Hand-over after the visit to the rental firm

They hire out teaching sets to schools and universities, and want an FPV training quadcopter kit. A class builds it, flies it by the picture from its nose, and takes it apart again. One kit goes through about 40 courses and gets flown into walls. They'd take 100 kits a year.

What they need:
- Ready to fly, it fits their case, 420 x 420 x 200 mm inside, and weighs at most 1.6 kg without payload.
- It carries their sensor boxes, up to 0.5 kg and 140 x 60 x 60 mm, which look straight down. With one aboard, full thrust is at least 1.5 times the weight.
- It hovers for 12 minutes without payload, on about 250 W.
- It uses their packs: lithium polymer, 14.8 V, 4,200 mAh, 140 x 45 x 35 mm, 430 g, XT60 plug. Packs are changed without tools.
- A thumb pressing down with 45 N on the blade protection doesn't push it into the blades, and a hand leaning with 90 N doesn't break it. The blades don't touch a flat wall.
- It survives landing at 2 m/s with payload. Pack and payload stay put at 3 g.
- The view is set by hand, from level to 25 degrees up, and stays there.
- A laptop connects by USB-C with the craft fully built.
- The instructor can tell nose from tail in flight.
- Bent landing gear is changed in five minutes with hand tools, and the motors stay on.
- Dry halls and lawns, 0 to 30 °C.

Price aim: 900 euros a kit without the pack. Any tooling has to be earned back on the first year's kits.

The maker is a small prototype workshop for mechanics and electronics. It keeps no carbon laminate and has no extraction for its dust.

**Design reasoning**

**What the rotors have to lift**

At the brief's limits the craft weighs 1.6 + 0.5 = 2.1 kg, or 20.6 N. One and a half times that is 31 N, so each rotor must give 7.7 N.

A 6 x 4.5 inch three-blade propeller lifts about 8 N at 16,500 rpm and takes 0.09 N m. A 5 inch one at that speed gives (5/6)^4 = 0.48 of the lift. It also needs about a fifth more hover power, 300 W, which cuts the flight to 10 minutes. A 7 inch one fits the case, but plate and guards grow with it. A guard a sixth wider sinks (7/6)^3 = 1.6 times as far under a thumb, and six inches already lift enough.

The motor is a bought 2807 outrunner of 1,300 rpm/V, driving directly. Its torque constant is 60 / (2π x 1,300) = 7.3 mN m/A, so 15 A gives 0.11 N m and 30 A gives 0.22. Unloaded it turns at 19,200 rpm on 14.8 V. Two 4 x 9 x 4 mm ball bearings carry each shaft.

**One flat plate that is also the bumper**

The motors stand on a 200 mm square. Separate arms would be cheap to replace, but each adds a root joint that students must tighten and align. I use one plate with a ring round each propeller, so the same piece carries the motors and meets the wall. The rings' lugs reach 185.7 mm from the centre and the blades 176.2 mm, which leaves 9.5 mm. Corner first, the ring leaves 85 - 76.2 = 8.8 mm.

Landing sizes the plate. With payload the craft weighs about 2.05 kg. If spokes, feet and lawn together give 21.5 mm, the peak force is 2.05 x 2² / 0.0215 = 381 N, or 95 N a leg. The legs stand under the motors, 80.5 mm from the deck. One 13 x 3 mm spoke alone would see 95 x 80.5 / 19.5 = 392 MPa. The ring shares the load, and I estimate 317 MPa. 6061-T6 yields at about 276 MPa and fails either way; 7075-T6 yields at about 503 MPa. Carbon would save some 75 g, but the workshop can't cut it. A 4 mm plate would add about 100 g.

The plate is routed from sheet in one set-up and anodised. It also takes the heat of the speed controller and the video transmitter through soft pads.

**Keeping thumbs off the blades**

A flat guard stands 35 mm above the plate on three posts, about 6.5 mm over the blades. It is 7 mm thick, with three 5 mm braces that end near the posts. I estimate that 45 N sinks a brace by 1.6 mm and the rim by 2.9 mm. At half the thickness a brace would sink eight times as far, 13 mm, and hit the blades.

Guards, canopy, tray, camera bracket and light holders are printed in PETG. Moulds for guard and canopy alone, at an assumed 5,000 euros each, would put 100 euros on every kit of the first year. That is a ninth of the price, so printing wins.

**Pack and payload between the legs**

The pack could lie on top. But the board screws end 19 mm above the plate, so a 35 mm pack over them would stand higher than the guards, which end at 42 mm. An overturned craft would then land on lithium cells. The pack therefore goes into a tray under the plate, with the sensor box strapped below it.

Seven millimetres of headroom let the pack lift 4.5 mm over the rear stop and slide out under the 1.65 mm screw heads. With 120 mm legs, the straps round a 60 mm box hang 15.5 mm above the floor, or 14 mm where they overlap. They stand 90 mm apart, and a box shorter than 70 mm would miss them. So the tray has a second set of slots, 42 mm apart, and its grip pads leave both sets free.

At 3 g, pack and payload pull with 0.93 x 9.81 x 3 = 27 N. The tray's four posts share it.

**Legs that come off alone**

Each leg is an 8 x 1 mm tube of 6061 in a turned socket. The motor's own screws clamp the socket, and one cross screw holds the leg, so a bent leg leaves without the motor. If a foot catches with the craft's whole weight, 20 N sideways, the tube sees 20 x 107 / 34.4 = 62 MPa.

Lights sit in holders on the front legs and face outward. Together with the canopy's long tail they show which way the craft points.

**Current, boards and wires**

The speed controller and flight board are stacked on rubber grommets on a 30.5 mm square. A tongue of the flight board brings the USB-C socket out to a slot in the canopy.

Hover takes 250 / 14.8 = 17 A, and 8 N from every rotor takes 4 x 0.09 / 0.0073 = 49 A. Motor leads run along the inner spokes to MR30 plugs, tied down, then under the canopy's edge. The XT60 plug is the only power switch. The radio's plug has five poles so that it can't enter the four-pole video socket, which carries battery voltage. Camera and light plugs can be swapped, but neither unit should suffer, since both sockets give 5 V on the same pole.

**The camera's swing**

The 19 mm camera pivots under the front crossbar. At 10 degrees down its upper rear corner stands 9.5 x √2 x sin 55° = 11 mm above the pivot, and the bracket's flange is 13.5 mm above it. The lens reaches 184 mm from the craft's centre, still behind the lugs. Rubber washers hold the angle.

**How a class builds it**

1. Posts, stack screws and pads go on the plate.
2. Motors, sockets, legs and lights follow.
3. Then the boards, radio, transmitter and leads.
4. Camera and tray go on, and the canopy is screwed on from below.
5. After first power through the fused lead named below, propellers and guards come last, then the pack.

Canopy and tray take their screws in brass inserts, because plastic threads wouldn't last 40 builds. The screws' locking patches wear and need replacing. A propeller change means removing three guard screws.

**Check against the brief**

- Case: met, 371 x 371 x 173 mm. The taller feet named below may add up to 27 mm.
- Mass: not shown yet. I estimate about 1.55 kg, only 50 g under the limit, so the first kit has to be weighed. My own aim was 1.3 kg, and the metal plate is part of the excess. The taller feet named below must stay within the last 50 g, or the limit is missed.
- Payload and its view: met for boxes of 110 mm and more, whose straps leave 70 mm of the underside free. Boxes from 62 mm take the inner slots, where only 22 mm stays free between the straps, so their view is to be tested. Missed for shorter boxes: they get only part of the straps' width, and below 22 mm none. How to hold those has to be worked out once the firm names its shortest box.
- Thrust: 4 x 8 / (2.05 x 9.81) = 1.6 times the weight, to be tested.
- Hover: 80% of 62 Wh at 250 W gives 11.9 minutes, just short of the target. Power could be nearer 280 W, which gives under 11. To be tested. Twelve need 248 W, or a craft of 1.55 x (248 / 280)^(2/3) = 1.43 kg; would the firm accept 10 instead?
- Pack: fits at its nominal size, with 0.5 mm of play on each side, and changes without tools. Sliding out, it passes the screw heads with 7 - 4.5 - 1.65 = 0.85 mm to spare. Used packs swell, so the firm's have to be measured, and the tray hung lower if they need more.
- Thumb and hand on a guard: to be tested. Fingers can still reach the blades through the guard's openings and from the side. Close grilles all round would cover some 0.2 m², over which the 50 g left make 0.2 mm of PETG, too thin for a thumb. So the kit's manual keeps the propellers off for all bench work, and everyone behind a net while the motors are armed.
- Flat wall: met for a gentle touch, 8.8 mm at the corners, and still nearly 8 mm when the craft tilts until ring and guard both touch. In a crash the plate's 4.5 x 3 mm rim bends toward the blades. The speed it withstands has to be worked out, and the rim widened if that is too low.
- Landing at 2 m/s: missed on hard floors, else to be tested. On a hard floor the force is higher, since a spoke alone bends only 8 mm under 95 N. The plate then sees 317 x √(21.5 / 8) = 520 MPa, past its yield. Taller, softer feet must add the missing 13.5 mm of give at 95 N and keep the straps, now 14 mm up, off the ground. Their material and shape have to be worked out and tried. Even with all 21.5 mm of give, a free drop of 0.5 m with payload would bring the plate to its yield.
- Pack and payload at 3 g: to be tested.
- View: range met, 10 degrees down to 30 up. Its hold is to be tested; I estimate 60 mN m from the washers, against 0.2 from the camera's weight.
- USB-C: met, the canopy's slot is 26 x 12.2 mm and a plug's housing at most 12.35 x 6.5 mm.
- Nose from tail: to be tested.
- Leg change in five minutes: to be tested. A bent front leg may jam in its light holder, and then the light's cable tie must be cut. The tube has least metal at its cross hole.
- 40 courses: to be tested, wall hits included.
- Temperature: to be tested. A step-down converter on the speed controller makes the 10 V for the gate drivers. A linear regulator would lose (16.8 - 10) x 0.1 = 0.68 W on a full pack and come to about its 125 °C limit when the air under the canopy is at 45 °C, and the motors might stop in flight. At an assumed 90% efficiency the converter loses 0.11 W.
- Price: not costed. Parts, printing hours and labour for 100 kits a year have to be added up before the firm gets an offer. Printing without moulds, one flat plate, and guards, legs and sockets that are alike at all four corners serve it.

Two electrical risks remain. At full throttle on a full pack each motor may draw 24 A, or 96 A in all, against the 60 A that the main plug takes for short spells, so the firmware ships with a 60 A limit. The main supply has no fuse and the pack no cut-off, because either could drop the craft from the air. So each build gets its first power before the propellers go on, through a lead with XT60 plugs and a 5 A fuse, since the boards take only about 1 A. The lead is to come with the kit and is removed before flight.

Not yet in the model below:

- Holding up release: feet, fused lead.
- Waiting for the firm: hover time, length of its shortest box, thickness of its used packs.

design.py (build123d, millimetres) builds the pieces and their assembly, and ends with product, the parts list, where each made piece names the folder of its shop programs. Its other words: bodies: what moves as one, the first standing still; joins: how the copies of a body hold; joints: a tree, each at 0 in the pose drawn; holds_by: the pair that keeps a setting, or hand, or load; flexible: thin and springy; stops: copies that meet at the end of a range; cables: drawn only; order: each copy with the way it comes from, and how far; show: about six seconds of the product at work; in_place: wound, tied or threaded where it sits; carries: the load of its use; yearly: how many are made in a year; spec: the ratings, loads, sizes and flows of such a product; aside: pushed off its place meanwhile; drives: what moves each axis; tools: tool points with their payload; balances: it walks, flies, swims or balances. Part 1 of 2:

FILE: design.py
"""FPV training quadcopter: one flat plate, four guarded rotors, a printed canopy, and a tray for battery and payload.

The nose points to -y. Right (+x) and left are as seen from ahead of it.
"""
import math
from collections import namedtuple
from itertools import pairwise

from build123d import *


ON = (Align.CENTER, Align.CENTER, Align.MIN)
UNDER = (Align.CENTER, Align.CENTER, Align.MAX)
SIDES = (1, -1)
M3_CLEAR, M3_PRINTED, M2_PRINTED, M3_TAP_DRILL, INSERT_D, INSERT_L = 3.4, 3.6, 2.4, 2.5, 4, 5.7

# ---- Heights and rotor axes
LEG_L, FOOT_H, MOUNT_T = 120, 3, 3  # the straps round a payload 60 high hang 15 clear of the floor
PLATE_T = 3
BELLY = FOOT_H + LEG_L + MOUNT_T
DECK = BELLY + PLATE_T
ARM = 100
# name, side in x, side in y, bearing of the inner spoke, sense from above, angle of a blade, angle of the bell
ROTORS = [("rear right", 1, 1, 225, -1, 19, 17), ("front right", 1, -1, 135, 1, 83, 4), ("front left", -1, -1, 45, -1, 66, 63), ("rear left", -1, 1, 315, 1, 25, 24)]

# ---- Main plate
RING_R, RING_BORE_R, SPOKE_W, PAD_R = 85, 80.5, 13, 15
POST_R, LUG_R = 83.5, 5
WAIST, DECK_REAR, DECK_FRONT, SPINE_W = 102, 101.5, -81, 10
BAR_Y, BAR_W, DIAMOND = -160.3, 11.5, 21
BRACKET_PITCH = 34
MOTOR_PCD, MOTOR_RELIEF = 19, 8  # 19 mm motor foot, four M3
STACK = 30.5  # 30.5 mm flight stack, four M3
CANOPY_SCREWS, CANOPY_HOLE = [(29, 35), (-29, 35), (28, -35), (-28, -35)], 3.8
TRAY_SCREWS, SLOT_W = (58, 52), 3  # pitch along x and y
LEAD_TIE_Y, LEAD_TIE_X = 68, 4
LIGHT_HOLE, LIGHT_HOLE_D, LIGHT_GROMMET_D, LIGHT_GROMMET_BORE, LIGHT_GROMMET_LIP = (38.5, 0), 8, 10.5, 6, 1.5  # the bore passes the lead's plug, 5 x 2.6

# ---- Guards and standoffs
GUARD_R, GUARD_BORE_R = 83.5, 77.5
GUARD_T = 7  # a thumb's 45 N sinks a brace by 1.6 and the rim by 2.9, and the blades run 6.5 below
BRACE_AT, BRACE_W, GUSSET_R = 48.1, 5, 74
POST_D, POST_H, POST_THREAD, POST_DRILLED = 6, 35, 8, 10.5

# ---- Canopy
CANOPY_H, CANOPY_WALL, CANOPY_ROOF = 33, 2.6, 2
# half of the foot's outline from tail to nose, each point with the place that the flank leans toward
CANOPY_PLAN = [(0, 94.5, 0, 85.5), (6, 94.3, 3, 85.3), (11, 91, 4.5, 84), (13, 84, 4.5, 81), (14, 75, 4.5, 73), (17, 65, 4.5, 60), (22, 55, 6, 46),
               (30, 45, 11, 30), (40, 35, 17, 18), (45.5, 25, 20, 12), (47, 13, 21, 7), (47, 0, 21, 0), (47, -13, 21, -6), (45, -24, 19, -12),
               (38, -35, 15, -18), (28.5, -45, 9, -29), (21, -55, 4, -44), (15, -65, 4, -56), (10.5, -72, 4, -61), (6, -74.7, 2.7, -62), (0, -75, 0, -62.5)]
CANOPY_LEAN = [(0, 0), (4, 0.3), (10, 3), (16, 6.8), (22, 11.5), (28, 18), (34, 28)]  # height, and how far the flank has come in
# facets of the roof: x, y and depth under the crown of a point on it, its fall per mm outward and rearward
CANOPY_FACETS = [(0, 0, 0, 0, 0), (7, 0, 0, 0.27, 0), (0, 17, 0, 0.165, 0.22), (0, -16, 0, 0.175, -0.2), (0, 16, 0, 0, 0.228), (0, -15.5, 0, 0, -0.202), (0, -51, 7.2, 0, -0.5)]
SHOULDER_R, RIM_R = 4, 0.4
SIDE_SLOT = (26, 6, 18.2, 4)  # length, sill, top, corner
TAIL_VENT = [(79, 6), (81, 7.5), (81, 10), (79, 12), (62, 14.5), (46.5, 16.5), (46.5, 15.5), (64, 9.5)]  # seen from the side: y, z
NOSE_GILLS = [[(-25, 19.3), (-46, 16), (-57, 14), (-57, 15), (-46, 17.8), (-25, 20.5)], [(-35, 13), (-47, 10.6), (-57.5, 8), (-57.5, 9), (-47, 12.2), (-35, 14)]]
TAIL_NOTCH, NOSE_NOTCH, FLANK_NOTCH = (7.4, 9.6), (6, 5.4), (27, 16, 2.8)  # width, height; y, width, height
BOSS_D, BOSS_H = 9, 9

# ---- Motor, size 2807, bought complete and balanced; heights from the plate
BASE_D, BASE_T, SCALLOP_R, SCALLOP_AT = 29, 4.5, 7, 15
STATOR_D, STATOR_H, STATOR_BORE, STATOR_Z, TEETH = 28, 7, 12, 7, 12
TOOTH_W, YOKE_R, SHOE_R, SLOT_MOUTH, END_TURN = 2, 7.6, 13.1, 1.6, 1.8
TUBE_D, TUBE_TOP, TUBE_FOOT_D, TUBE_BORE = 11.96, 14, 14, 7.8
BEARING_BORE, BEARING_D, BEARING_W, INNER_RING_D = 4, 9, 4, 5.6  # 684ZZ
BEARING_SEAT, LOW_BEARING_Z = 8.99, 2.5
BELL_D, BELL_BORE, FLUX_Z, CAP_Z, CAP_TOP = 34, 31.8, 6, 16.4, 18.8
SPIGOT_D, SPIGOT_H, RECESS_D = 31.84, 2, 29.4
PROP_SEAT_D, PROP_Z = 13, 20
CAP_WINDOWS, WINDOW_IN, WINDOW_OUT, VENT_W, CHANNEL_W, CHANNEL_DEPTH, WINDOW_CORNER = 5, 7.6, 13.6, 3, 5.4, 0.6, 1.1
MAGNETS, MAGNET_H, MAGNET_ARC, AIR_GAP, COMB_H, COMB_PLAY = 14, 7.6, 21, 0.2, 2, 0.1  # the play is in degrees
SHAFT_TOP, THREAD_D, THREAD_Z, TIP_BORE, TIP_DEPTH = 34, 5, 25, 1.6, 6
CAP_BORE, SEAT_D, SEAT_TOP, COLLAR_D, COLLAR_NOSE_D = 5.3, 5.33, 19.6, 7, 5.4
RETAINER_THREAD, RETAINER_DRILLED, WASHER_T = 5, 6.5, 0.3
JOURNAL_D, END_FLOAT = 3.99, 0.1  # the shaft slides out of its bearings, and its screw can't preload them
SHAFT_END = LOW_BEARING_Z - END_FLOAT

# ---- Propeller, 6 x 4.5 inch with the 5 mm bore of an M5 shaft
PROP_D, PROP_PITCH, BLADES, HUB_D, HUB_H, ROOT_ANGLE = 152.4, 114.3, 3, 13.5, 7, 27
# radius, leading and trailing edge from above, thickness
BLADE = [(3.5, 4.2, -4.4, 2.6), (12, 5.4, -6.3, 2.2), (21, 6.6, -8, 1.8), (31, 7.7, -9.4, 1.5), (42, 8.3, -10.1, 1.3), (53, 8.1, -9.6, 1.1), (65, 7.2, -8, 0.9), (77, 5.5, -5.8, 0.7)]
TIP_R, CONING = 4, 2

# ---- Legs and lights; depths from the plate's underside
LEG_D, LEG_WALL, FOOT_D, FOOT_L = 8, 1, 12, 14
MOUNT_D, MOUNT_BORE, PILOT_D, PILOT_H, SOCKET_D, SOCKET_BORE, SOCKET_END = 26, 5, 7.9, 2, 12, 8.1, 19
LEG_SCREW_DROP, LEG_SCREW_HOLE, LEG_TIE_DROP = 10, 3.2, 16.5
LIGHT_W, LIGHT_L, LIGHT_T, LIGHT_DROP = 8, 28, 1, 50
HOLDER_BACK, HOLDER_WALL, HOLDER_DEPTH, HOLDER_PLAY, EAR_W, HOLDER_RING_H = 2, 1.6, 4.6, 0.3, 8, 10
LIGHT_SEAT = SOCKET_D / 2 + HOLDER_BACK

# ---- Camera, 19 mm "micro" size with M2 side holes
CAMERA_W, CAMERA_FRONT, CAMERA_BACK, LENS_D, LENS_TIP = 19, 3.5, 9.5, 14, 14.7
CAMERA_Y, CAMERA_DROP, LOCK_R, TILT = -168, 16.5, 5, (-10, 30)
BRACKET_T, BRACKET_FRONT, BRACKET_BACK, CHEEK_T = 3, -9.5, 3.5, 3
FRICTION_WASHER_T = 0.8  # squeezed from 1: the four hold the tilt with 60 mN m, and the camera's weight turns it with 0.2

# ---- Boards; heights from the plate
BOARD_T, GROMMET_D, GROMMET_LIP, BOARD_HOLE, NUT_H = 1.6, 6.5, 2, 4, 2.4
GROMMET_H = 2 * GROMMET_LIP + BOARD_T
ESC_Z = NUT_H + GROMMET_LIP
FC_Z = ESC_Z + GROMMET_H
ESC_W, ESC_L, ESC_TAB_W, ESC_TAB_END = 64, 44, 44, 29.6
PHASE_X, PHASE_PITCH, PHASE_HOLE = 30, 6, 2
FET_X, FET_H, FET_PAD = 25, 1, (6, 35)  # the rows of MOSFETs, and the soft pad that leads their heat into the plate
BATTERY_PAD, BATTERY_HOLE, CAP_LEG, CAP_HOLE = (8, 25.6), 4, (2.5, 27.6), 1
FC_W, BOARD_CORNER = 40, 3
# JST SH sockets: poles, middle of the mouth, turn from facing the nose. An empty fifth pole keeps the radio's plug out of the video socket, which has battery voltage
ESC_SOCKET, LIGHT_SOCKET = (8, (-4, 1 - ESC_L / 2), 0), (3, (0, LIGHT_L / 2 - 1), 180)
FC_SOCKETS = {"link": (8, (-4, 1 - FC_W / 2), 0), "camera": (3, (6.5, 1 - FC_W / 2), 0), "video": (4, (1 - FC_W / 2, -4.5), 270), "radio": (5, (5.5, FC_W / 2 - 1), 180),
              "right light": (3, (FC_W / 2 - 1, 6.5), 90), "left light": (3, (1 - FC_W / 2, 6.5), 270)}
SH_DEPTH, SH_H, SH_POCKET, SH_GRIP = 4.25, 2.9, 3.2, 1.8  # JST SH, 1 mm pitch
USB_AT, USB_L, USB_TONGUE_W = (39, -4), 7.3, 14  # a tongue of the board brings the socket out to the canopy's slot
CAN_D, CAN_L, CAN_Y = 10, 20, 33
TAPE = (10, 16, 2)
VTX, VTX_Y, SMA_D = (32, 22, 6), -42, 6.35  # SMA, 1/4-36
VTX_PAD = (30, 20, 2)  # leads the transmitter's 3.4 W into the plate, with a rise of about 15 K
RECEIVER, RECEIVER_AT = (11, 18, 3), (15.2, 39.2)

# ---- Battery and payload
BATTERY, BATTERY_Y, BATTERY_PLAY, HEADROOM = (45, 140, 35), 6, 0.5, 7  # the pack lifts over the rear stop and slides out under the screw heads
GRIP_PAD, PACK_PADS_Y, PAYLOAD_PADS_Y = (30, 20, 2), (66, 0), (21, -21)  # clear of both sets of payload slots
TRAY_DROP = HEADROOM + BATTERY[2] + GRIP_PAD[2]  # from the plate to the tray's floor
TRAY_T, TRAY_POST, TRAY_RIM, FRONT_STOP, REAR_STOP = 3, (10, 10), (1.8, 7), (4, 12), (4, 6)  # posts along x and y; rim and stops, thick and high
STRAP_W, STRAP_T, STRAP_LAP = 20, 1.5, 30
PAYLOAD_SECTION, PAYLOAD_STRAP_X, PAYLOAD_STRAP_Y, PAYLOAD_STRAP_L = (60, 60), 16, 45, 330  # the largest payload takes 260 of each strap, and the rest laps
SHORT_BOX_STRAP_Y = 21  # inner slots, for boxes shorter than 110

# ---- Plugs, antennas and ties
MR30_W, MR30_H, MR30_PITCH, MR30_AT = 12, 5.2, 3.5, 55.3  # Amass MR30
MR30_MALE, MR30_FEMALE, MR30_NOSE, MR30_SHEATHS = 10, 3.2, 5, (6.3, 5)
XT60_W, XT60_H, XT60_PITCH, XT60_L, XT60_SHEATH, XT60_NOSE = 15.6, 8.1, 7.2, 15.5, 6, 7.5  # Amass XT60H
PLUG_PINCH = 0.04
SLEEVE_FROM, SLEEVE_TO = 15, 26
TIE_W, TIE_T, ARM_TIE_AT, SPINE_TIE_Y = 2.5, 1, 66, -100
DIPOLE_R, T_ANTENNA_Y, T_ANTENNA_L = 2, 82, 54
MOTOR_WIRE, POWER_WIRE, SIGNAL_WIRE, COAX = 1.8, 3.8, 0.8, 1.1


def round_corners(sketch, corners):
    """Fillets the corner nearest to each (x, y, radius), and its twin across the y axis."""
    for x, y, radius in corners:
        fillet([sketch.vertices().sort_by_distance((s * x, y, 0))[0] for s in (SIDES if x else (1,))], radius)


def at_radius(vertices, radius, centre=(0, 0)):
    return [v for v in vertices if abs(math.dist((v.X, v.Y), centre) - radius) < 0.01]


def turned(profile):
    """The half section (r, z) of a round piece."""
    with BuildSketch(Plane.XZ, mode=Mode.PRIVATE) as section:
        with BuildLine():
            Polyline(*profile, close=True)
        make_face()
    return section.sketch


def drill_point(d):
    return d / 2 / math.tan(math.radians(59))


# ================================================================ Airframe

def ring_windows():
    """The three openings between a ring's spokes; the inner spoke lies along +x."""
    with BuildSketch(mode=Mode.PRIVATE) as windows:
        Circle(RING_BORE_R)
        Circle(PAD_R, mode=Mode.SUBTRACT)
        with PolarLocations(RING_R / 2, 3):
            Rectangle(RING_R, SPOKE_W, mode=Mode.SUBTRACT)
        fillet(at_radius(windows.vertices(), RING_BORE_R), 8)
        fillet(at_radius(windows.vertices(), PAD_R), 5)
    return windows.sketch


def ring_places():
    return [Location((sx * ARM, sy * ARM), inward) for _, sx, sy, inward, *_ in ROTORS]


def plate_outline():
    with BuildSketch(mode=Mode.PRIVATE) as ring:
        Circle(RING_R)
        with PolarLocations(POST_R, 2, 120, 240):
            Circle(LUG_R)
        fillet([v for v in at_radius(ring.vertices(), RING_R) if v.X < 0], LUG_R)
    with BuildSketch(mode=Mode.PRIVATE) as plan:
        with Locations(*ring_places()):
            add(ring.sketch)
        with Locations((0, (DECK_REAR + DECK_FRONT) / 2)):
            Rectangle(WAIST, DECK_REAR - DECK_FRONT)
        with Locations((0, BAR_Y)):
            Rectangle(WAIST, BAR_W)
            Rectangle(SPINE_W, -BAR_Y, align=(Align.CENTER, Align.MIN))
            RegularPolygon(DIAMOND, 4)
        round_corners(plan, [(WAIST / 2, 30, 10), (WAIST / 2, -30, 10), (15, DECK_REAR, 6), (17, DECK_FRONT, 7), (SPINE_W / 2, DECK_FRONT, 3), (SPINE_W / 2, -144, 6),
                             (35, BAR_Y + BAR_W / 2, 7.5), (15, BAR_Y + BAR_W / 2, 9), (46, BAR_Y - BAR_W / 2, 5), (15, BAR_Y - BAR_W / 2, 7), (0, BAR_Y - DIAMOND, 11)])
    return plan.sketch


def plate_screw_holes():
    rings = [place * hole for place in ring_places() for hole in (*PolarLocations(POST_R, 3).local_locations, *PolarLocations(MOTOR_PCD / 2, 4, 45).local_locations)]
    deck = [hole for pitches in ((STACK, STACK), TRAY_SCREWS) for hole in GridLocations(*pitches, 2, 2).local_locations]
    return [(h.position.X, h.position.Y) for h in (*rings, *deck)] + [(s * BRACKET_PITCH / 2, BAR_Y) for s in SIDES]


def plate_slots():
    """Middle and length of the slots for the ties of the transmitter and the battery lead."""
    return [(s * (x + SLOT_W / 2), y, TIE_W + SLOT_W + 1) for x, y in ((VTX[0] / 2, VTX_Y), (LEAD_TIE_X, LEAD_TIE_Y)) for s in SIDES]


def make_main_plate():
    with BuildPart() as plate:
        with BuildSketch():
            add(plate_outline())
            with Locations(*ring_places()):
                add(ring_windows(), mode=Mode.SUBTRACT)
                Circle(MOTOR_RELIEF / 2, mode=Mode.SUBTRACT)
            with Locations(*plate_screw_holes()):
                Circle(M3_CLEAR / 2, mode=Mode.SUBTRACT)
            with Locations(*CANOPY_SCREWS):
                Circle(CANOPY_HOLE / 2, mode=Mode.SUBTRACT)
            with Locations(*[(s * LIGHT_HOLE[0], LIGHT_HOLE[1]) for s in SIDES]):
                Circle(LIGHT_HOLE_D / 2, mode=Mode.SUBTRACT)
            for x, y, length in plate_slots():
                with Locations((x, y)):
                    SlotOverall(length, SLOT_W, rotation=90, mode=Mode.SUBTRACT)
        extrude(amount=PLATE_T)
    return plate.part


def make_guard():
    with BuildSketch() as middle:
        RegularPolygon(BRACE_AT - BRACE_W / 2, 3, major_radius=False)
        Circle(GUSSET_R, mode=Mode.INTERSECT)
        fillet(middle.vertices(), 11)
    with BuildSketch() as segments:
        Circle(GUARD_BORE_R)
        RegularPolygon(BRACE_AT + BRACE_W / 2, 3, major_radius=False, mode=Mode.SUBTRACT)
        fillet(segments.vertices(), 4)
    with BuildPart() as guard:
        with BuildSketch() as plan:
            Circle(GUARD_R)
            with PolarLocations(POST_R, 3):
                Circle(LUG_R)
            fillet(at_radius(plan.vertices(), GUARD_R), LUG_R)
            add([middle.sketch, segments.sketch], mode=Mode.SUBTRACT)
        extrude(amount=GUARD_T)
        fillet(guard.edges().group_by(Axis.Z)[-1], 1)
        chamfer(guard.edges().group_by(Axis.Z)[0], 0.3)
        with PolarLocations(POST_R, 3):
            Cylinder(M3_PRINTED / 2, GUARD_T, align=ON, mode=Mode.SUBTRACT)
    return guard.part


def make_standoff():
    with BuildPart() as post:
        Cylinder(POST_D / 2, POST_H, align=ON)
        chamfer(post.edges().filter_by(GeomType.CIRCLE), 0.3)
        hole = [(0, 0), (1.7, 0), (1.5, 0.2), (1.5, POST_THREAD), (M3_TAP_DRILL / 2, POST_THREAD), (M3_TAP_DRILL / 2, POST_DRILLED), (0, POST_DRILLED + drill_point(M3_TAP_DRILL))]
        revolve(turned(hole), Axis.Z, mode=Mode.SUBTRACT)
        revolve(turned([(r, POST_H - z) for r, z in hole]), Axis.Z, mode=Mode.SUBTRACT)
    return post.part


def canopy_section(z, lean, wall):
    """The flank's outline at one height; where the body is narrow it leans in less."""
    half = []
    for x, y, to_x, to_y in CANOPY_PLAN:
        run = Vector(to_x - x, to_y - y)
        half.append(Vector(x, y, z) + run.normalized() * (lean / (1 + (lean / run.length) ** 4) ** 0.25 + wall))
    steps = [math.dist(a[:2], b[:2]) for a, b in zip(CANOPY_PLAN, CANOPY_PLAN[1:])]
    steps += steps[::-1]
    points = half + [Vector(-p.X, p.Y, z) for p in half[-2:0:-1]]
    return Face(Wire([Edge.make_spline(points, periodic=True, parameters=[sum(steps[:k]) for k in range(len(steps) + 1)])]))


def canopy_body(wall, roof):
    with BuildPart(mode=Mode.PRIVATE) as facets:
        Box(WAIST, 2 * DECK_REAR, 4 * CANOPY_H)
        for x, y, drop, outward, rearward in CANOPY_FACETS:
            for s in SIDES if outward else (1,):
                split(bisect_by=Plane((s * x, y, CANOPY_H - drop - roof), z_dir=(s * outward, rearward, 1)), keep=Keep.BOTTOM)
    with BuildPart(mode=Mode.PRIVATE) as body:
        loft([canopy_section(z, lean, wall) for z, lean in CANOPY_LEAN])
        add(facets.part, mode=Mode.INTERSECT)
    return body.part


def make_canopy():
    with BuildPart() as room:
        add(canopy_body(CANOPY_WALL, CANOPY_ROOF))
        with BuildSketch():  # each boss runs out into the flank
            for x, y in CANOPY_SCREWS:
                SlotCenterPoint((1.1 * x, 1.1 * y), (x, y), BOSS_D)
        extrude(amount=BOSS_H, mode=Mode.SUBTRACT)
    with BuildPart() as openings:  # USB and air slots, tail vents, nose gills, and the battery lead's way
        with BuildSketch(Plane.YZ):
            length, sill, top, corner = SIDE_SLOT
            with Locations((0, (sill + top) / 2)):
                RectangleRounded(length, top - sill, corner)
            for corners, radius in ((TAIL_VENT, 0.45), (NOSE_GILLS[0], 0.4), (NOSE_GILLS[1], 0.4)):
                with BuildLine():
                    FilletPolyline(*corners, radius=radius, close=True)
                make_face()
        extrude(amount=WAIST / 2, both=True)
        with BuildSketch(Plane.XZ.offset(-CANOPY_PLAN[0][1])):
            RectangleRounded(TAIL_NOTCH[0], 2 * TAIL_NOTCH[1], 1.5)
        extrude(amount=7, both=True)
    with BuildPart() as notches:  # ways for the antennas, the camera's lead and the motor wires; holes for the inserts
        with BuildSketch(Plane.XZ.offset(-CANOPY_PLAN[-1][1])):
            RectangleRounded(NOSE_NOTCH[0], 2 * NOSE_NOTCH[1], 1.5)
        extrude(amount=7, both=True)
        with BuildSketch(Plane.YZ.shift_origin((0, T_ANTENNA_Y, 0))):
            RectangleRounded(3, 5.2, 1)
        extrude(amount=WAIST / 2, both=True)
        y, width, height = FLANK_NOTCH
        with GridLocations(WAIST - 18, 2 * y, 2, 2):
            Box(15, width, 2 * height)
        with Locations(*CANOPY_SCREWS):
            Cylinder(INSERT_D / 2, INSERT_L + 1.5, align=ON)
    with BuildPart() as canopy:
        add(canopy_body(0, 0))
        flank = canopy.faces().filter_by(GeomType.PLANE, reverse=True)
        fillet([e for e in flank.edges() if e.bounding_box().min.Z > 1], SHOULDER_R)
        add(room.part, mode=Mode.SUBTRACT)
        add(openings.part, mode=Mode.SUBTRACT)
        fillet([e for e in canopy.edges(Select.NEW) if e.center().Z > 1], RIM_R)
        add(notches.part, mode=Mode.SUBTRACT)
    return canopy.part


def mount_profile():
    """The outside of a leg mount as radius and height, from the end of its socket up to its pilot."""
    socket, flange, pilot = SOCKET_D / 2, MOUNT_D / 2, PILOT_D / 2
    return [(socket - 0.3, -SOCKET_END), (socket, 0.3 - SOCKET_END), (socket, -MOUNT_T - 0.5), (socket + 0.5, -MOUNT_T), (flange - 0.3, -MOUNT_T), (flange, 0.3 - MOUNT_T),
            (flange, 0), (pilot, 0), (pilot, PILOT_H - 0.4), (pilot - 0.4, PILOT_H)]


def make_leg_mount():
    """Centred in the plate under a motor and clamped, metal on metal, by the motor's screws"""
    bore = SOCKET_BORE / 2
    with BuildPart() as mount:
        revolve(turned([*mount_profile(), (MOUNT_BORE / 2, PILOT_H), (MOUNT_BORE / 2, -MOUNT_T), (bore, -MOUNT_T), (bore, 0.4 - SOCKET_END), (bore + 0.4, -SOCKET_END)]), Axis.Z)
        with PolarLocations(MOTOR_PCD / 2, 4, 45):
            Cylinder(M3_CLEAR / 2, MOUNT_T, align=UNDER, mode=Mode.SUBTRACT)
        with Locations((0, 0, -LEG_SCREW_DROP)):
            Cylinder(LEG_SCREW_HOLE / 2, SOCKET_D + 2, rotation=(0, 90, 0), mode=Mode.SUBTRACT)
    return mount.part


def make_leg():
    """A tube that stands on the floor of its mount's socket; one cross screw frees it, and the motor stays on"""
    with BuildPart() as leg:
        with BuildSketch(Plane.XY.offset(-MOUNT_T)):
            Circle(LEG_D / 2)
            Circle(LEG_D / 2 - LEG_WALL, mode=Mode.SUBTRACT)
        extrude(amount=-LEG_L)
        with Locations((0, 0, -LEG_SCREW_DROP)):
            Cylinder(LEG_SCREW_HOLE / 2, LEG_D + 2, rotation=(0, 90, 0), mode=Mode.SUBTRACT)
    return leg.part


def make_light_holder():
    """Slides up a front leg and hangs on its cross screw; board and socket lie sunk between its walls"""
    width, top = LIGHT_W + 2 * (HOLDER_PLAY + HOLDER_WALL), LIGHT_L / 2 - LIGHT_DROP
    bottom = top - LIGHT_L - HOLDER_PLAY - HOLDER_WALL
    with BuildPart() as holder:
        with BuildSketch(Plane.XY.offset(bottom)) as trough:
            with Locations((-SOCKET_D / 2, 0)):
                Rectangle(HOLDER_BACK + HOLDER_DEPTH, width, align=(Align.MAX, Align.CENTER))
            fillet(trough.vertices(), 0.6)
        extrude(amount=top - bottom)
        with Locations((-LIGHT_SEAT, 0, top)):
            Box(HOLDER_DEPTH, width - 2 * HOLDER_WALL, LIGHT_L + HOLDER_PLAY, align=(Align.MAX, Align.CENTER, Align.MAX), mode=Mode.SUBTRACT)
        with BuildSketch(Plane.XY.offset(bottom)):
            Circle(SOCKET_D / 2 - 0.2)
            Rectangle(SOCKET_D / 2 + 1, EAR_W, align=(Align.MAX, Align.CENTER))
            Circle((LEG_D + HOLDER_PLAY) / 2, mode=Mode.SUBTRACT)
        extrude(amount=HOLDER_RING_H)
        with BuildSketch(Plane.YZ.offset(-LIGHT_SEAT)) as ear:
            with Locations((0, top)):
                Rectangle(EAR_W, EAR_W / 2 - LEG_SCREW_DROP - top, align=(Align.CENTER, Align.MIN))
            fillet(ear.vertices().group_by(Axis.Y)[-1], 3)
            with Locations((0, -LEG_SCREW_DROP)):
                Circle(M3_CLEAR / 2, mode=Mode.SUBTRACT)
        extrude(amount=HOLDER_BACK)
    return holder.part


def make_camera_bracket():
    """Hangs under the crossbar: the camera pivots between its cheeks, and lock screws run in their arcs"""
    pivot = Vector(CAMERA_Y - BAR_Y, -CAMERA_DROP)
    with BuildPart() as bracket:
        with BuildSketch() as flange:
            Rectangle(BRACKET_PITCH + 2 * BRACKET_BACK, 2 * BRACKET_BACK)
            fillet(flange.vertices().group_by(Axis.Y)[0], 3)
            with Locations((0, (BRACKET_FRONT + BRACKET_BACK) / 2)):
                Rectangle(CAMERA_W + 2 * CHEEK_T, BRACKET_BACK - BRACKET_FRONT)
            with GridLocations(BRACKET_PITCH, 0, 2, 1):
                Circle(M3_PRINTED / 2, mode=Mode.SUBTRACT)
        extrude(amount=-BRACKET_T)
        with BuildSketch(Plane.YZ.offset(CAMERA_W / 2)) as cheek:
            Polygon((BRACKET_BACK, -BRACKET_T), (BRACKET_FRONT, -BRACKET_T), (pivot.X - 4.5, pivot.Y), (pivot.X - 3, pivot.Y - 6), (BRACKET_BACK, pivot.Y - 6), align=None)
            chamfer(cheek.vertices().group_by(Axis.X)[-1].sort_by(Axis.Y)[0], 5)
            fillet(cheek.vertices().sort_by(Axis.X)[:2], 3)
            with Locations(pivot):
                Circle(M2_PRINTED / 2, mode=Mode.SUBTRACT)
            with BuildLine(mode=Mode.PRIVATE):  # shorter than the range by the screw's play
                arc = CenterArc(pivot, LOCK_R, 2 - TILT[1], TILT[1] - TILT[0] - 4)
            SlotArc(arc, M2_PRINTED, mode=Mode.SUBTRACT)
        mirror(extrude(amount=CHEEK_T), about=Plane.YZ)
    return bracket.part


def make_battery_tray():
    """Hangs under the deck on four posts. The pack lies in it between stops, and a payload is strapped to its underside; origin on top of its floor"""
    inside, length = BATTERY[0] + 2 * BATTERY_PLAY, BATTERY[1] + 2 * BATTERY_PLAY
    width, front, rear = inside + 2 * TRAY_RIM[0], BATTERY_Y - length / 2, BATTERY_Y + length / 2
    with BuildPart() as tray:
        with BuildSketch() as ends:
            with Locations((0, front - FRONT_STOP[0])):
                RectangleRounded(width, length + FRONT_STOP[0] + REAR_STOP[0], 3, align=(Align.CENTER, Align.MIN))
        extrude(amount=FRONT_STOP[1])
        with BuildSketch(Plane.YZ):  # the rims run from the high front stop to the low rear one
            Polygon((front, FRONT_STOP[1]), (front + 10, TRAY_RIM[1]), (rear - 10, TRAY_RIM[1]), (rear, REAR_STOP[1]), (rear + REAR_STOP[0], REAR_STOP[1]), (rear + REAR_STOP[0], FRONT_STOP[1]), align=None)
        extrude(amount=width / 2, both=True, mode=Mode.SUBTRACT)
        with BuildSketch():
            with Locations((0, BATTERY_Y)):
                Rectangle(inside, length)
            Rectangle(width, STRAP_W + 2)
        extrude(amount=FRONT_STOP[1], mode=Mode.SUBTRACT)
        with BuildSketch():
            add(ends.sketch)
            RectangleRounded(TRAY_SCREWS[0] + TRAY_POST[0], TRAY_SCREWS[1] + TRAY_POST[1], 2)
            with GridLocations(BATTERY[0] + SLOT_W, 0, 2, 1):
                RectangleRounded(SLOT_W, STRAP_W + 2, 0.8, mode=Mode.SUBTRACT)
            for strap_y in (PAYLOAD_STRAP_Y, SHORT_BOX_STRAP_Y):
                with GridLocations(2 * PAYLOAD_STRAP_X + SLOT_W, 2 * strap_y, 2, 2):
                    RectangleRounded(SLOT_W, STRAP_W + 2, 0.8, mode=Mode.SUBTRACT)
        extrude(amount=-TRAY_T)
        with BuildSketch():
            with GridLocations(*TRAY_SCREWS, 2, 2):
                RectangleRounded(*TRAY_POST, 2)
        extrude(amount=TRAY_DROP)
        with BuildSketch(Plane.XY.offset(TRAY_DROP)):
            with GridLocations(*TRAY_SCREWS, 2, 2):
                Circle(INSERT_D / 2)
        extrude(amount=-INSERT_L - 1.5, mode=Mode.SUBTRACT)
    return tray.part


def make_grip_pad():
    """Two carry the battery in the tray, and two face the payload under it; the battery's strap passes between the lower two"""
    with BuildPart() as pad:
        with BuildSketch():
            RectangleRounded(GRIP_PAD[0], GRIP_PAD[1], 3)
        extrude(amount=GRIP_PAD[2])
    return pad.part


def make_foam_tape():
    with BuildPart() as tape:
        with BuildSketch():
            RectangleRounded(*TAPE[:2], 1)
        extrude(amount=TAPE[2])
    return tape.part


# ================================================================ Bought motor and propellers

def make_motor_base():
    seat, bore, tube, low, high = BEARING_SEAT / 2, TUBE_BORE / 2, TUBE_D / 2, LOW_BEARING_Z + BEARING_W, TUBE_TOP - BEARING_W
    with BuildPart() as base:
        revolve(turned([(seat + 0.3, 0), (BASE_D / 2 - 0.3, 0), (BASE_D / 2, 0.3), (BASE_D / 2, BASE_T - 0.5), (BASE_D / 2 - 0.5, BASE_T), (TUBE_FOOT_D / 2, BASE_T),
                        (TUBE_FOOT_D / 2, STATOR_Z), (tube, STATOR_Z), (tube, TUBE_TOP - 0.3), (tube - 0.3, TUBE_TOP), (seat + 0.3, TUBE_TOP), (seat, TUBE_TOP - 0.3),
                        (seat, high), (bore, high), (bore, low), (seat, low), (seat, 0.3)]), Axis.Z)
        with PolarLocations(SCALLOP_AT, 4):  # air to the windings; the leads leave by the one at +x
            Cylinder(SCALLOP_R, BASE_T, align=ON, mode=Mode.SUBTRACT)
        with PolarLocations(MOTOR_PCD / 2, 4, 45):
            Cylinder(1.5, BASE_T, align=ON, mode=Mode.SUBTRACT)
    return base.part


def make_stator():
    with BuildPart() as stator:
        with BuildSketch():
            Circle(STATOR_D / 2)
            Circle(SHOE_R, mode=Mode.SUBTRACT)
            with PolarLocations(SHOE_R, TEETH, 180 / TEETH):
                Rectangle(3, SLOT_MOUTH, mode=Mode.SUBTRACT)
            with PolarLocations((YOKE_R + SHOE_R) / 2, TEETH):
                Rectangle(SHOE_R - YOKE_R + 0.6, TOOTH_W)
            Circle(YOKE_R)
            Circle(STATOR_BORE / 2, mode=Mode.SUBTRACT)
        extrude(amount=STATOR_H)
    return stator.part


def make_winding():
    with BuildPart() as coil:
        for layer in range(4):
            build = 0.9 + 0.3 * layer
            with BuildSketch(Plane.YZ.offset(YOKE_R + 0.4 + 1.15 * layer)):
                with Locations((0, STATOR_H / 2)):
                    RectangleRounded(TOOTH_W + 2 * build, STATOR_H + 2 * (END_TURN - 0.15 * (3 - layer)), build + 0.2)
                    Rectangle(TOOTH_W, STATOR_H, mode=Mode.SUBTRACT)
            extrude(amount=1.15)
    with BuildPart() as winding:
        revolve(turned([(YOKE_R, -1.1), (YOKE_R + 0.8, -1.1), (YOKE_R + 0.8, -0.3), (YOKE_R, -0.3)]), Axis.Z)  # the links from coil to coil
        with PolarLocations(0, TEETH):
            add(coil.part)
    return winding.part


def cap_window():
    """The three-cornered window that lies along +x."""
    with BuildSketch(mode=Mode.PRIVATE) as window:
        Polygon((WINDOW_IN - 1, 0), (WINDOW_OUT, -4.6), (WINDOW_OUT, 4.6), align=None)
        fillet(window.vertices(), WINDOW_CORNER)
    return window.sketch


def make_bell_cap():
    rim, spigot, low = BELL_D / 2, SPIGOT_D / 2, CAP_Z - SPIGOT_H
    with BuildPart() as cap:
        revolve(turned([(CAP_BORE / 2 + 0.3, CAP_Z), (RECESS_D / 2, CAP_Z), (RECESS_D / 2, low), (spigot - 0.3, low), (spigot, low + 0.3), (spigot, CAP_Z), (rim, CAP_Z),
                        (rim, CAP_TOP - 1.2), (rim - 2, CAP_TOP), (PROP_SEAT_D / 2, CAP_TOP), (PROP_SEAT_D / 2, PROP_Z), (CAP_BORE / 2, PROP_Z), (CAP_BORE / 2, CAP_Z + 0.3)]), Axis.Z)
        with BuildSketch(Plane.XY.offset(CAP_Z)):
            with PolarLocations((WINDOW_IN + WINDOW_OUT) / 2, CAP_WINDOWS):
                RectangleRounded(WINDOW_OUT - WINDOW_IN, VENT_W, WINDOW_CORNER)
            with PolarLocations(0, CAP_WINDOWS, 180 / CAP_WINDOWS):
                add(cap_window())
        extrude(amount=CAP_TOP - CAP_Z, mode=Mode.SUBTRACT)
        with BuildSketch(Plane.XY.offset(CAP_TOP)):
            with PolarLocations(rim, CAP_WINDOWS):
                RectangleRounded(2 * (rim - WINDOW_IN + 0.6), CHANNEL_W, 2)
        extrude(amount=-CHANNEL_DEPTH, mode=Mode.SUBTRACT)
        root, tip = RECESS_D / 2 + 0.1, spigot - 0.3
        tooth = revolve(turned([(root, low - COMB_H), (tip, low - COMB_H), (tip, low), (root, low)]), Axis.Z, 360 / MAGNETS - MAGNET_ARC - 2 * COMB_PLAY, mode=Mode.PRIVATE)
        with PolarLocations(0, MAGNETS, MAGNET_ARC + COMB_PLAY):  # a comb spaces the magnets
            add(tooth)
    return cap.part


def make_flux_ring():
    outer, inner = BELL_D / 2, BELL_BORE / 2
    with BuildPart() as ring:
        revolve(turned([(inner, FLUX_Z), (outer, FLUX_Z), (outer, CAP_Z - 0.2), (outer - 0.2, CAP_Z), (inner + 0.3, CAP_Z), (inner, CAP_Z - 0.3)]), Axis.Z)
    return ring.part


def make_magnet():
    inner, outer, top = STATOR_D / 2 + AIR_GAP, BELL_BORE / 2 - 0.02, CAP_Z - SPIGOT_H
    with BuildPart() as magnet:
        revolve(turned([(inner, top - MAGNET_H), (outer, top - MAGNET_H), (outer, top), (inner, top)]), Axis.Z, MAGNET_ARC)
    return magnet.part


def make_motor_shaft():
    journal, thread, low = JOURNAL_D / 2, THREAD_D / 2, SHAFT_END
    with BuildPart() as shaft:
        revolve(turned([(0, low), (journal - 0.3, low), (journal, low + 0.3), (journal, TUBE_TOP), (COLLAR_NOSE_D / 2, TUBE_TOP), (COLLAR_NOSE_D / 2, TUBE_TOP + 0.4),
                        (COLLAR_D / 2, TUBE_TOP + 1.2), (COLLAR_D / 2, CAP_Z), (SEAT_D / 2, CAP_Z), (SEAT_D / 2, SEAT_TOP - 0.4), (thread, SEAT_TOP),
                        (thread, SHAFT_TOP - 0.5), (thread - 0.5, SHAFT_TOP), (0, SHAFT_TOP)]), Axis.Z)
        revolve(turned([(0, low), (1, low), (1, low + RETAINER_THREAD), (0.8, low + RETAINER_THREAD), (0.8, low + RETAINER_DRILLED), (0, low + RETAINER_DRILLED + drill_point(1.6))]),
                Axis.Z, mode=Mode.SUBTRACT)
        floor = SHAFT_TOP - TIP_DEPTH
        revolve(turned([(0, SHAFT_TOP), (TIP_BORE / 2, SHAFT_TOP), (TIP_BORE / 2, floor), (0, floor - drill_point(TIP_BORE))]), Axis.Z, mode=Mode.SUBTRACT)
    return shaft.part


def blade_section(r, lead, trail, thick):
    """A cambered aerofoil at the helix angle of its radius, flattened toward the hub."""
    angle = min(math.atan(PROP_PITCH / (2 * math.pi * r)), math.radians(ROOT_ANGLE))
    chord = Vector(0, trail - lead, (trail - lead) * math.tan(angle))
    nose, up = Vector(r, lead, HUB_H / 2 - chord.Z / 2 + CONING * r / (PROP_D / 2)), Vector(0, -math.sin(angle), math.cos(angle))
    stations = [(1, 0.12), (0.75, 0.3), (0.5, 0.45), (0.28, 0.5), (0.1, 0.4), (0.025, 0.22)]
    skin = [nose + chord * t + up * (0.16 * chord.length * t * (1 - t) + side * half * thick) for side, run in ((1, stations), (0, [(0, 0)]), (-1, stations[::-1])) for t, half in run]
    return Face(Wire([Edge.make_spline(skin), Edge.make_line(skin[-1], skin[0])]))


def make_propeller_ccw():
    with BuildPart() as blade:
        loft([blade_section(*row) for row in BLADE])
        with BuildSketch(Plane.XY.offset(-HUB_H)) as tip:
            Circle(PROP_D / 2)
            Polygon((0, -20), (PROP_D, -20), (BLADE[-1][0], BLADE[-1][1] + 0.2), (0, 20), align=None, mode=Mode.INTERSECT)
            fillet(tip.vertices().sort_by_distance((PROP_D / 2, BLADE[-1][1], 0))[0], TIP_R)
        extrude(amount=3 * HUB_H, mode=Mode.INTERSECT)
    with BuildPart() as propeller:
        Cylinder(HUB_D / 2, HUB_H, align=ON)
        chamfer(propeller.edges().filter_by(GeomType.CIRCLE), 0.3)
        with PolarLocations(0, BLADES):
            add(blade.part)
        Cylinder(THREAD_D / 2 + 0.03, HUB_H, align=ON, mode=Mode.SUBTRACT)
    return propeller.part


def make_propeller_cw():
    with BuildPart() as propeller:
        add(mirror(make_propeller_ccw(), about=Plane.XZ, mode=Mode.PRIVATE))
    return propeller.part


# ================================================================ Boards, bare

def stack_board(outline, holes=()):
    with BuildPart(mode=Mode.PRIVATE) as board:
        with BuildSketch():
            add(outline)
            with GridLocations(STACK, STACK, 2, 2):
                Circle(BOARD_HOLE / 2, mode=Mode.SUBTRACT)
            for at, d in holes:
                with Locations(at):
                    Circle(d / 2, mode=Mode.SUBTRACT)
        extrude(amount=BOARD_T)
    return board.part


def phase_pads(sx, sy):
    """One motor's three pads on the speed controller, from the middle of the board's side outward."""
    return [(sx * PHASE_X, sy * (k + 0.5) * PHASE_PITCH) for k in range(3)]


def make_speed_controller():
    with BuildSketch() as outline:
        RectangleRounded(ESC_W, ESC_L, BOARD_CORNER)
        Rectangle(ESC_TAB_W, ESC_TAB_END, align=(Align.CENTER, Align.MIN))
        round_corners(outline, [(ESC_TAB_W / 2, ESC_L / 2, 1), (ESC_TAB_W / 2, ESC_TAB_END, 1)])
    holes = [(at, PHASE_HOLE) for sx in SIDES for sy in SIDES for at in phase_pads(sx, sy)]
    return stack_board(outline.sketch, holes + [((s * x, y), d) for (x, y), d in ((BATTERY_PAD, BATTERY_HOLE), (CAP_LEG, CAP_HOLE)) for s in SIDES])


def make_flight_board():
    with BuildSketch() as outline:
        RectangleRounded(FC_W, FC_W, BOARD_CORNER)
        with Locations((0, USB_AT[1])):
            Rectangle(USB_AT[0] - 0.5, USB_TONGUE_W, align=(Align.MIN, Align.CENTER))
        fillet([v for v in outline.vertices() if v.X >= FC_W / 2 - 0.01 and abs(v.Y - USB_AT[1]) < USB_TONGUE_W / 2 + 0.01], 1)
    return stack_board(outline.sketch)


def make_light_board():
    with BuildPart() as board:
        with BuildSketch():
            RectangleRounded(LIGHT_W, LIGHT_L, 1)
        extrude(amount=LIGHT_T)
    return board.part


# ================================================================ Standard parts

def make_button_screw(length):
    with BuildPart() as screw:
        with BuildSketch(Plane.XZ):
            with BuildLine():
                Polyline((1.2, 1.65), (0, 1.65), (0, -length), (1.15, -length), (1.5, 0.35 - length), (1.5, 0), (2.85, 0), (2.85, 0.25))
                RadiusArc((2.85, 0.25), (1.2, 1.65), -3.2)
            make_face()
        revolve(axis=Axis.Z)
        with BuildSketch(Plane.XY.offset(1.65)):
            RegularPolygon(1, 6, major_radius=False)
        extrude(amount=-1.1, mode=Mode.SUBTRACT)
    return screw.part


def make_m2_screw(length, head_d, head_h):
    with BuildPart() as screw:
        Cylinder(head_d / 2, head_h, align=ON)
        chamfer(screw.edges().sort_by(Axis.Z)[-1], 0.3)
        Cylinder(1, length, align=UNDER)
        with BuildSketch(Plane.XY.offset(head_h)):
            RegularPolygon(0.75, 6, major_radius=False)
        extrude(amount=-1, mode=Mode.SUBTRACT)
    return screw.part


def make_nut(d, across, hexagon, collar=0.0, flange=0.0):
    with BuildPart() as nut:
        with BuildSketch():
            RegularPolygon(across / 2, 6, major_radius=False)
        extrude(amount=hexagon)
        if collar:
            Cylinder(0.47 * across, hexagon + collar, align=ON)
            fillet(nut.edges().sort_by(Axis.Z)[-1], 0.6)
        if flange:
            revolve(turned([(0, 0), (flange / 2, 0), (flange / 2, 0.7), (across / 2 - 0.2, 1.6), (0, 1.6)]), Axis.Z)
        Cylinder(d / 2, hexagon + collar, align=ON, mode=Mode.SUBTRACT)
    return nut.part


def make_tube(outer, inner, length, align=ON):
    with BuildPart() as tube:
        Cylinder(outer / 2, length, align=align)
        Cylinder(inner / 2, length, align=align, mode=Mode.SUBTRACT)
    return tube.part


def make_bearing_outer():
    bore, outer = INNER_RING_D / 2 + 0.1, BEARING_D / 2
    with BuildPart() as ring:  # with its balls and shields
        revolve(turned([(bore, 0.3), (outer - 0.7, 0.3), (outer - 0.7, 0), (outer, 0), (outer, BEARING_W), (outer - 0.7, BEARING_W), (outer - 0.7, BEARING_W - 0.3), (bore, BEARING_W - 0.3)]), Axis.Z)
    return ring.part


def make_foot():
    """A rubber cap for the leg's tube; origin on the floor."""
    with BuildPart() as foot:
        Cylinder(FOOT_D / 2, FOOT_L, align=ON)
        fillet(foot.edges().sort_by(Axis.Z)[0], 2)
        with Locations((0, 0, FOOT_H)):
            Cylinder(LEG_D / 2 - 0.1, FOOT_L, align=ON, mode=Mode.SUBTRACT)
    return foot.part


def make_grommet(outer, hole, bore, lip, panel):
    rim, waist, top = outer / 2, hole / 2, 2 * lip + panel
    with BuildPart() as grommet:
        revolve(turned([(bore / 2, 0), (rim - 0.5, 0), (rim, 0.5), (rim, lip), (waist, lip), (waist, lip + panel), (rim, lip + panel), (rim, top - 0.5), (rim - 0.5, top), (bore / 2, top)]), Axis.Z)
    return grommet.part


# ================================================================ Bought units

def make_camera():
    """Origin on the pivot; the lens looks toward -y."""
    with BuildPart() as camera:
        with BuildSketch(Plane.XZ.offset(-CAMERA_BACK)):
            RectangleRounded(CAMERA_W, CAMERA_W, 2)
        extrude(amount=CAMERA_FRONT + CAMERA_BACK)
        lens = [(0, CAMERA_FRONT), (6, CAMERA_FRONT), (6, LENS_TIP - 6), (LENS_D / 2, LENS_TIP - 5), (LENS_D / 2, LENS_TIP - 0.8), (LENS_D / 2 - 0.8, LENS_TIP), (5, LENS_TIP), (4, LENS_TIP - 1), (0, LENS_TIP - 0.3)]
        revolve(Rot(90, 0, 0) * turned(lens), Axis.Y)
        with Locations(*[(s * CAMERA_W / 2, y, 0) for s in SIDES for y in (0, LOCK_R)]):
            Cylinder(1, 7, rotation=(0, 90, 0), mode=Mode.SUBTRACT)
    return camera.part


def make_capacitor():
    """Lies on its tape behind the speed controller, its legs bent down into the board; origin on the plate."""
    axis, reach = TAPE[2] + CAN_D / 2, CAP_LEG[1]
    with BuildPart() as can:
        with BuildSketch(Plane.XZ.offset(-CAN_Y)):
            with Locations((0, axis)):
                Circle(CAN_D / 2)
        extrude(amount=-CAN_L)
        fillet(can.edges().filter_by(GeomType.CIRCLE), 0.8)
        for s in SIDES:
            with BuildLine() as leg:
                FilletPolyline((s * CAP_LEG[0], CAN_Y, axis + 0.3), (s * CAP_LEG[0], reach, axis + 0.3), (s * CAP_LEG[0], reach, ESC_Z - 0.8), radius=0.7)
            with BuildSketch(Plane(leg.line @ 0, z_dir=leg.line % 0)):
                Circle(0.4)
            sweep(path=leg.line)
    return can.part


def make_video_transmitter():
    with BuildPart() as unit:
        Box(*VTX, align=ON)
        fillet(unit.edges().filter_by(Axis.X), 1.5)
        with Locations(Plane.XZ.offset(VTX[1] / 2).shift_origin((0, -VTX[1] / 2, VTX[2] / 2 + 0.2))):
            Box(SMA_D, SMA_D, 4)
            Cylinder(SMA_D / 2, 8, align=ON)
    return unit.part


def make_sma_plug():
    with BuildPart() as plug:
        with BuildSketch():
            RegularPolygon(4, 6, major_radius=False)
        extrude(amount=7)
        Cylinder(1.6, 10, align=ON)
        Cylinder(SMA_D / 2, 5, align=ON, mode=Mode.SUBTRACT)
    return plug.part


def make_receiver():
    with BuildPart() as unit:
        Box(*RECEIVER, align=ON)
        fillet(unit.edges().filter_by(Axis.Y), 1)
    return unit.part


def make_video_antenna():
    """A sleeve dipole, from the end of its lead toward -y."""
    with BuildPart() as antenna:
        revolve(Rot(90, 0, 0) * turned([(0, 0), (1.2, 0), (1.2, 6), (1.6, 6), (DIPOLE_R, 6.5), (DIPOLE_R, 18), (1.4, 19), (0, 19)]), Axis.Y)
        with Locations(Plane((0, -18, 0), z_dir=Vector(0, -1).rotate(Axis.Z, 7))):
            Cylinder(0.9, 16, align=ON)
    return antenna.part

def make_radio_antenna():
    """A T dipole along x, with a cap on each arm."""
    end = T_ANTENNA_L / 2
    with BuildPart() as antenna:
        revolve(Rot(0, 90, 0) * turned([(0, -end), (1.5, -end), (1.5, 11 - end), (0.9, 11 - end), (0.9, end - 11), (1.5, end - 11), (1.5, end), (0, end)]), Axis.X)
        Box(10, 5, 3)
    return antenna.part


def make_battery():
    with BuildPart() as battery:
        Box(*BATTERY, align=UNDER)
        fillet(battery.edges().filter_by(Axis.Y), 3)
        chamfer(battery.faces().filter_by(Axis.Y).edges(), 1)
    return battery.part


def make_thermal_pad(width, length, height):
    with BuildPart() as pad:
        Box(width, length, height, align=ON)
    return pad.part


def make_strap():
    """Over the battery, down through the tray's slots and under its floor; origin on top of the floor."""
    height, middle = TRAY_T + GRIP_PAD[2] + BATTERY[2], (GRIP_PAD[2] + BATTERY[2] - TRAY_T) / 2
    with BuildPart() as strap:
        with BuildSketch(Plane.XZ):
            with Locations((0, middle)):
                RectangleRounded(BATTERY[0] + 2 * STRAP_T, height + 2 * STRAP_T, STRAP_T)
                Rectangle(BATTERY[0], height, mode=Mode.SUBTRACT)
            with Locations((BATTERY[0] / 2 + STRAP_T, middle)):  # the hook end, laid back on the loop
                Rectangle(STRAP_T, STRAP_LAP, align=(Align.MIN, Align.CENTER))
        extrude(amount=STRAP_W / 2, both=True)
    return strap.part


def make_payload_strap():
    """Over the tray's floor and down through two slots, closed to the size of the largest payload; origin on top of the floor."""
    top, (width, height) = -TRAY_T - GRIP_PAD[2], PAYLOAD_SECTION
    with BuildPart() as strap:
        with BuildSketch(Plane.XZ):
            inner = Polygon(*both_sides([(width / 2, top - height), (width / 2, top), (PAYLOAD_STRAP_X, top), (PAYLOAD_STRAP_X, 0)]), align=None)
            offset(amount=STRAP_T)
            add(inner, mode=Mode.SUBTRACT)
            with Locations((0, top - height - STRAP_T)):  # the hook end, laid back on the loop
                Rectangle(width, STRAP_T, align=(Align.CENTER, Align.MAX))
        extrude(amount=STRAP_W / 2, both=True)
    return strap.part


def make_tie(loop, head):
    """A cable tie drawn tight round the outline (x, z), with its head at the point given."""
    with BuildPart() as tie:
        with BuildSketch(Plane.XZ):
            inner = Polygon(*loop, align=None)
            offset(amount=TIE_T)
            with Locations(head):
                RectangleRounded(4, 3.4, 0.5)
            add(inner, mode=Mode.SUBTRACT)
        extrude(amount=TIE_W / 2, both=True)
    return tie.part


def both_sides(half):
    return half + [(-x, z) for x, z in half[::-1]]


def make_arm_tie():
    return make_tie(both_sides([(2, -PLATE_T - 1.1), (SPOKE_W / 2, -PLATE_T), (SPOKE_W / 2, 0), (MR30_W / 2, MR30_H - 1.2), (MR30_W / 2 - 1.2, MR30_H)]), (0, -PLATE_T - 2.9))


def make_spine_tie():
    return make_tie(both_sides([(2, -PLATE_T - 1.1), (SPINE_W / 2, -PLATE_T), (SPINE_W / 2, 0), (0.8, DIPOLE_R + 1.2)]), (4, -PLATE_T - 2.4))


def make_lead_tie():
    return make_tie(both_sides([(LEAD_TIE_X, -PLATE_T), (LEAD_TIE_X, POWER_WIRE + 0.3)]), (0, POWER_WIRE + 2.1))


def make_transmitter_tie():
    return make_tie(both_sides([(VTX[0] / 2, -PLATE_T), (VTX[0] / 2, VTX_PAD[2] + VTX[2])]), (-6, VTX_PAD[2] + VTX[2] + 1.8))


def make_leg_tie():
    """Round a mount's socket and the holder's ear, with room for the light's lead on each side."""
    socket, corner = SOCKET_D / 2, SOCKET_D / 2 * math.tan(math.radians(22.5))
    half = [(corner, socket), (socket, corner), (socket + SIGNAL_WIRE, 1.5), (socket + SIGNAL_WIRE, -1.5), (EAR_W / 2, -LIGHT_SEAT)]
    return make_tie(both_sides(half[::-1]), (0, socket + 1.8))


def plug_block(width, height, corner, length, holes=(), d=0.0):
    """A plug's housing along +x from its origin, with holes for its wires or contacts."""
    with BuildPart(mode=Mode.PRIVATE) as block:
        with BuildSketch(Plane.YZ):
            RectangleRounded(width, height, corner)
            if holes:
                with Locations(*[(y, 0) for y in holes]):
                    Circle(d / 2, mode=Mode.SUBTRACT)
        extrude(amount=length)
    return block.part


MR30_POLES, XT60_POLES = (-MR30_PITCH, 0, MR30_PITCH), (-XT60_PITCH / 2, XT60_PITCH / 2)


def make_motor_plug():
    with BuildPart() as plug:
        add(plug_block(MR30_W, MR30_H, 1.5, MR30_MALE))
        with Locations((MR30_MALE - MR30_NOSE, 0, 0)):
            add(plug_block(MR30_W - 1.6, MR30_H - 1.6, 1, MR30_NOSE, MR30_POLES, 1.5), mode=Mode.SUBTRACT)
        with BuildSketch(Plane.YZ.offset(1)):  # finger groove
            Rectangle(MR30_W, MR30_H)
            RectangleRounded(MR30_W - 0.6, MR30_H - 0.6, 1.2, mode=Mode.SUBTRACT)
        extrude(amount=0.8, mode=Mode.SUBTRACT)
    return plug.part


def make_motor_socket():
    with BuildPart() as socket:
        add(plug_block(MR30_W, MR30_H, 1.5, MR30_FEMALE))
        with Locations((-MR30_NOSE, 0, 0)):
            add(plug_block(MR30_W - 1.6 + PLUG_PINCH, MR30_H - 1.6, 1, MR30_NOSE, MR30_POLES, 1.5))
    return socket.part


def make_mr30_sheath(length):
    return plug_block(MR30_W, MR30_H, 1.2, length, MR30_POLES, MOTOR_WIRE + 0.4)


def make_power_plug():
    with BuildPart() as plug:
        add(plug_block(XT60_W - 0.6, XT60_H - 0.4, 0.8, XT60_L))
        with Locations((XT60_L - XT60_NOSE, 0, 0)):
            add(plug_block(XT60_W - 2.4, XT60_H - 2.2, 1, XT60_NOSE, XT60_POLES, 3.5), mode=Mode.SUBTRACT)
    return plug.part


def make_battery_socket():
    with BuildPart() as socket:
        add(plug_block(XT60_W - 0.6, XT60_H - 0.4, 0.8, XT60_L - XT60_NOSE))
        add(plug_block(XT60_W - 2.4, XT60_H - 2.2, 1, XT60_L, XT60_POLES, 3.5))
    return socket.part


def make_xt60_sheath():
    with BuildPart() as sheath:
        add(plug_block(XT60_W, XT60_H, 2.5, XT60_SHEATH, XT60_POLES, POWER_WIRE + 1))
        chamfer(sheath.faces().sort_by(Axis.X)[0].outer_wire().edges(), 0.8)
    return sheath.part


def make_balance_plug():
    with BuildPart() as plug:  # JST XH, five poles
        add(plug_block(14.8, 4.1, 0.3, 7.5))
        with Locations(*[(7.5, 2.5 * k, 0) for k in range(-2, 3)]):
            Box(6, 1, 1, mode=Mode.SUBTRACT)
    return plug.part


def make_motor_sleeve():
    with BuildPart() as sleeve:
        with BuildSketch(Plane.YZ):
            SlotOverall(3 * MOTOR_WIRE + 1.6, MOTOR_WIRE + 1.2)
            SlotOverall(3 * MOTOR_WIRE + 0.6, MOTOR_WIRE + 0.4, mode=Mode.SUBTRACT)
        extrude(amount=SLEEVE_TO - SLEEVE_FROM)
    return sleeve.part


def sh_nose(poles, pinch=0.0):
    """The keyed nose of a JST SH plug, which is also its socket's pocket."""
    with BuildPart(mode=Mode.PRIVATE) as nose:
        with BuildSketch(Plane.XZ):
            with Locations((0, SH_H / 2)):
                Rectangle(poles + 0.6, 1.8)
            with Locations((0, SH_H / 2 - 0.6)):
                Rectangle(poles + 1.2 + pinch, 0.6)
        extrude(amount=-SH_POCKET)
    return nose.part


def make_sh_socket(poles):
    with BuildPart() as socket:
        Box(poles + 2, SH_DEPTH, SH_H, align=(Align.CENTER, Align.MIN, Align.MIN))
        add(sh_nose(poles), mode=Mode.SUBTRACT)
    return socket.part


def make_sh_plug(poles):
    with BuildPart() as plug:
        add(sh_nose(poles, PLUG_PINCH))
        with Locations((0, -SH_GRIP / 2, SH_H / 2)):
            Box(poles + 2, SH_GRIP, SH_H - 0.3)
    return plug.part


def make_usb_socket():
    with BuildPart() as socket:  # USB-C: mouth 8.34 x 2.56, tongue 6.7 x 0.7
        with BuildSketch(Plane.XZ):
            with Locations((0, 1.6)):
                RectangleRounded(8.94, 3.2, 1.2)
        extrude(amount=-USB_L)
        with BuildSketch(Plane.XZ):
            with Locations((0, 1.6)):
                RectangleRounded(8.34, 2.56, 1)
                Rectangle(6.7, 0.7, mode=Mode.SUBTRACT)
        extrude(amount=-6.2, mode=Mode.SUBTRACT)
    return socket.part


# ================================================================ Places

X, Y, Z = Vector(1, 0, 0), Vector(0, 1, 0), Vector(0, 0, 1)
FLIP = Rot(180, 0, 0)


def on_deck(x, y, z=0.0):
    return Vector(x, y, DECK + z)


ARMS = [Pos(0, 0, DECK) * place for place in ring_places()]  # on each motor's foot, +x along the inner spoke
BELLS = [Pos(sx * ARM, sy * ARM, DECK) * Rot(0, 0, bell) for _, sx, sy, _, _, _, bell in ROTORS]
PROPS = {sense: [Pos(sx * ARM, sy * ARM, DECK + PROP_Z) * Rot(0, 0, blade) for _, sx, sy, _, turn, blade, _ in ROTORS if turn == sense] for sense in SIDES}
POSTS = [arm * post for arm in ARMS for post in PolarLocations(POST_R, 3)]
BEARINGS = [arm * Pos(0, 0, z) for arm in ARMS for z in (LOW_BEARING_Z, TUBE_TOP - BEARING_W)]
STACK_POSTS = [Pos(0, 0, DECK) * post for post in GridLocations(STACK, STACK, 2, 2)]
MR30S = [arm * Pos(MR30_AT, 0, MR30_H / 2) for arm in ARMS]
LEGS = [arm * Pos(0, 0, -PLATE_T) for arm in ARMS]
LIGHTS = [leg * Location(Plane((-LIGHT_SEAT, 0, -LIGHT_DROP), x_dir=-Y, z_dir=-X)) for leg in LEGS[1:3]]
LEG_SCREW_SEATS = [SOCKET_D / 2, LIGHT_SEAT, LIGHT_SEAT, SOCKET_D / 2]
SOCKETS = {"controller": (ESC_SOCKET[0], Pos(on_deck(*ESC_SOCKET[1], ESC_Z + BOARD_T)) * Rot(0, 0, ESC_SOCKET[2])),
           **{name: (poles, Pos(on_deck(*at, FC_Z + BOARD_T)) * Rot(0, 0, turn)) for name, (poles, at, turn) in FC_SOCKETS.items()},
           **{name: (LIGHT_SOCKET[0], board * Pos(*LIGHT_SOCKET[1], LIGHT_T) * Rot(0, 0, LIGHT_SOCKET[2])) for name, board in zip(("right leg", "left leg"), LIGHTS)}}
CAMERA_AT = Vector(0, CAMERA_Y, BELLY - CAMERA_DROP)
CAMERA_SCREWS = [Pos(CAMERA_AT + Vector(s * (CAMERA_W / 2 + CHEEK_T), y, 0)) * Rot(0, s * 90, 0) for y in (0, LOCK_R) for s in SIDES]
